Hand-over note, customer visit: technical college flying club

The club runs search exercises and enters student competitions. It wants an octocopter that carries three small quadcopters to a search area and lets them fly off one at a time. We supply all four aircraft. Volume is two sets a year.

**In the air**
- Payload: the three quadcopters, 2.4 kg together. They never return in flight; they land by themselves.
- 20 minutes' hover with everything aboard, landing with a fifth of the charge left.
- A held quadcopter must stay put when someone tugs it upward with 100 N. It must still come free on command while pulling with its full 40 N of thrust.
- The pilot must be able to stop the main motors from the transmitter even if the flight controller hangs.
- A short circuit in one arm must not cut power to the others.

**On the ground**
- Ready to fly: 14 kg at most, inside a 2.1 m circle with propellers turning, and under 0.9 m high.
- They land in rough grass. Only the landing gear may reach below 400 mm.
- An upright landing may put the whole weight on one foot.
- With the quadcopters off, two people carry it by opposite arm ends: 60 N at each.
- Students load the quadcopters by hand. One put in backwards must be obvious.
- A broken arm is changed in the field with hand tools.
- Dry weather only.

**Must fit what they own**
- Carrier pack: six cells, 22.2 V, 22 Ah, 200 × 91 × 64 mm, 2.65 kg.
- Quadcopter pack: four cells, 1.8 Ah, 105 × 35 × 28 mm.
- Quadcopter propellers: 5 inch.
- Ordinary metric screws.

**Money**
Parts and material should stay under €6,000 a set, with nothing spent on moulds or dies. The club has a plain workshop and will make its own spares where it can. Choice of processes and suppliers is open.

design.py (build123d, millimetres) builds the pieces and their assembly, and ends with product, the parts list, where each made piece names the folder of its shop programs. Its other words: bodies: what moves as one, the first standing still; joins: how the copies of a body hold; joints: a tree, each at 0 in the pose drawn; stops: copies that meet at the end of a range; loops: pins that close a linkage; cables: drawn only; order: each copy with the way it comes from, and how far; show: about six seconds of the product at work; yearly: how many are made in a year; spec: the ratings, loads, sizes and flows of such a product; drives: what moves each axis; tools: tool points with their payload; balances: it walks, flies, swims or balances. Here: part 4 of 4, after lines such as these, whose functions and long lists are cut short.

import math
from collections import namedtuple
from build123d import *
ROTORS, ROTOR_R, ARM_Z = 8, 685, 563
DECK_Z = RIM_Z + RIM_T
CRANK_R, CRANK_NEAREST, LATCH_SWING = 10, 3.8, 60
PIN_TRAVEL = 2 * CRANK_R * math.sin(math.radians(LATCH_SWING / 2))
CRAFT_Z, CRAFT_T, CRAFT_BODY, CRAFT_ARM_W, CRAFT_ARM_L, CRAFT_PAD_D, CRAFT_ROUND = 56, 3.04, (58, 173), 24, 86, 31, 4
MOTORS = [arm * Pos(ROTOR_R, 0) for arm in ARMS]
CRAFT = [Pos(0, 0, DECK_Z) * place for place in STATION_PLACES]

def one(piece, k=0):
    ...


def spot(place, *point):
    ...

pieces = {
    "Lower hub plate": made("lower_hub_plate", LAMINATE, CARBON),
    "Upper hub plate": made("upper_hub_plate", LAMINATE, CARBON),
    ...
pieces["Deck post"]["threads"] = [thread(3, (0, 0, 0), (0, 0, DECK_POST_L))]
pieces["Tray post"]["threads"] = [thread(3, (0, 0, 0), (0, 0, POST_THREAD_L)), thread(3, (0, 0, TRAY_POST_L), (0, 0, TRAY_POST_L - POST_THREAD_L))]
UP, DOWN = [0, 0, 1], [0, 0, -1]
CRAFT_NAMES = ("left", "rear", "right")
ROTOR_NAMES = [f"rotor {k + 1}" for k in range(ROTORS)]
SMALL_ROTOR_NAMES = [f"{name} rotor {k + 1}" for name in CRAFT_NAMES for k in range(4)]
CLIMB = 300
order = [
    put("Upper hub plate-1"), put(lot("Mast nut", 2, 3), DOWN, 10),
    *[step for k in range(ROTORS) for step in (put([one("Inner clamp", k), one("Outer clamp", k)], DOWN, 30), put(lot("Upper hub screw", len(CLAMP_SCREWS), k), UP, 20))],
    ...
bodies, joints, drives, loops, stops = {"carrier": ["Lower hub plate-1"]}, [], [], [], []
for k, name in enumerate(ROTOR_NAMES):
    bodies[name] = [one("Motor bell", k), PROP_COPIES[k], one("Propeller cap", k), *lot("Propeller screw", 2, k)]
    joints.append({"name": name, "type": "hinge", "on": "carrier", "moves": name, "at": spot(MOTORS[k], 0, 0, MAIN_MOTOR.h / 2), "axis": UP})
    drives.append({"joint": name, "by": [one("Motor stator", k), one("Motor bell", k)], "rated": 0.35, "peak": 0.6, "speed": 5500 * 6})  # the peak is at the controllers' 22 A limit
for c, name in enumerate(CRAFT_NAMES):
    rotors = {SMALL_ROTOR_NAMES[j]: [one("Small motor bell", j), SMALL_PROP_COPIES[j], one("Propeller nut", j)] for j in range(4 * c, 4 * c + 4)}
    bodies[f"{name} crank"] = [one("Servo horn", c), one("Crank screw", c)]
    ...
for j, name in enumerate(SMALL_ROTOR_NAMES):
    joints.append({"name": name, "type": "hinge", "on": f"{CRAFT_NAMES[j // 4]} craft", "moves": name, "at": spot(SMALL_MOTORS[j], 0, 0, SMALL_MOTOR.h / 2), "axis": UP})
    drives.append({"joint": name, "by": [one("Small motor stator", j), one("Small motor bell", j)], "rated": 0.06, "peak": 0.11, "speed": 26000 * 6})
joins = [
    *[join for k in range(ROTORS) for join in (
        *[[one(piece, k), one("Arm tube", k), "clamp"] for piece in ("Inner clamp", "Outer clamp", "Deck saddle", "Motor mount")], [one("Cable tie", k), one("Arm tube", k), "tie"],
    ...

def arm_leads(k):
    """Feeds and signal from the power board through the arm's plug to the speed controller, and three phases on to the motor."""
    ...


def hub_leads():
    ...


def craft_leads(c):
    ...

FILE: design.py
# Supply rails
#   22.2 V, 63 A in hover and 178 A at most: battery, 6 AWG pair, 250 A anti-spark plug, 200 A current sensor, power board; from there a 30 A blade fuse, a 14 AWG pair and a 30 A plug to each speed controller
#   5 V 2 A, flight: regulator on the power board behind a 1 A fuse; feeds the current sensor, the signals' gate and the flight controller, and through that the GPS and telemetry radio
#   5 V 2 A, latches: regulator on the release board behind a 1 A fuse of its own there, fed through a 2 A fuse on the power board; three servos of 1.3 A, worked in turn
#   5 V 0.5 A, stop: a second regulator on the release board, behind the 2 A fuse only, so that a short in the latches' regulator does not cut it off; feeds the board's stop logic and the control receiver, whose lead to the flight controller carries only signal and ground
#   14.8 V on each craft, 13 A in hover and 108 A for seconds: battery, 10 AWG pair, XT90, craft power board; from there a 30 A fuse and an 18 AWG pair to each 30 A speed controller
#   5 V 3 A on each craft: regulator on its power board behind a 2 A fuse; feeds the flight board, and through it receiver, GPS, camera, transmitter and computer; the computer feeds radio and link module
# Loads and inputs
#   main motors: three 16 AWG phases each from their speed controller, whose current limit is set to the motor's 22 A (it would draw some 30 A without); its signal comes from the flight controller
#     by a keyed, latched ten-way lead, the power board's gate and the arm's plug
#   small motors, 27 A: three 20 AWG phases each from their speed controller; its signal lead goes to the flight board
#   latch servos: four-wire leads and extensions from the release board, which the flight controller commands. The fourth wire gives the crank's place, so a pin that has not shut or opened
#     sounds the buzzer and is reported; unpowered, their gears hold the pins shut
#   cells: nothing cuts a pack off in the air; a divider on each power board tells the flight controller its voltage, which lands before it is flat. The plugs are keyed, and the packs are charged outside
#   no brakes, encoders or fans: the speed controllers sense the rotors by back voltage
#   arming and stop: switches on the pilot's transmitter, worked from outside the rotors. The release board listens to the receiver itself and shuts the power board's gate, which takes away all
#     eight motor signals whatever the flight controller does; a pull-down then holds each signal lead low. The battery is plugged and unplugged with that gate shut
cables = [*[cable for k in range(ROTORS) for cable in arm_leads(k)], *hub_leads(), *[cable for c in range(3) for cable in craft_leads(c)]]


def flight(turns, launched=0):
    main = {name: (-1, 1)[k % 2] * 360 * turns for k, name in enumerate(ROTOR_NAMES)}
    small = {name: (1, -1)[j % 2] * 540 * (turns - 2 * (j // 4) - 2) for j, name in enumerate(SMALL_ROTOR_NAMES) if j // 4 < launched}
    return {**main, **small}


# The craft are set in their cradles by hand on the ground; in the air they only leave, and land by themselves
show = [
    {"move": flight(2), "seconds": 1, "steady": True},
    {"move": {**flight(4, 1), "left latch": LATCH_SWING}, "seconds": 1, "steady": True},
    {"move": {**flight(6, 2), "left lift": CLIMB / 2, "rear latch": LATCH_SWING}, "seconds": 1, "steady": True},
    {"move": {**flight(8, 3), "left lift": CLIMB, "rear lift": CLIMB / 2, "right latch": LATCH_SWING}, "seconds": 1, "steady": True},
    {"move": {**flight(10, 3), "rear lift": CLIMB, "right lift": CLIMB / 2}, "seconds": 1, "steady": True},
    {"move": {**flight(12, 3), "right lift": CLIMB}, "seconds": 1, "steady": True},
]

product = {
    "name": "Octocopter carrier with three quadcopters",
    "yearly": 2,
    "pieces": pieces,
    "bodies": bodies,
    "joins": joins,
    "joints": joints,
    "loops": loops,
    "stops": stops,
    "drives": drives,
    "tools": [{"on": "Deck frame-1", "at": [0, 0, DECK_Z], "payload_kg": 2.4}],
    "balances": True,
    "cables": cables,
    "order": order,
    "show": show,
    "spec": {
        "grams": 10650,
        "volts": 22.2,
        "watts": 1100,
        "run_hours": 0.33,
        "loads": [{"on": "Motor mount-1", "newtons": 60, "way": UP, "at": spot(MOTORS[0], 0, 0, 0)},  # the drone is lifted by two of its mounts; full thrust is 28 N
                  *[{"on": one("Undercarriage", c), "newtons": 100, "way": UP, "at": spot(craft, 0, 0, CRAFT_Z)} for c, craft in enumerate(CRAFT)]],  # a hand pulls at a latched craft; its full thrust is 40 N
        "work": [{"drive": f"{name} latch", "by": "motor", "out": f"{name} pin", "travel": round(PIN_TRAVEL, 3), "newtons": 20, "rated": 450} for name in CRAFT_NAMES],  # the servo's peak, for a tenth of a second
    },
}
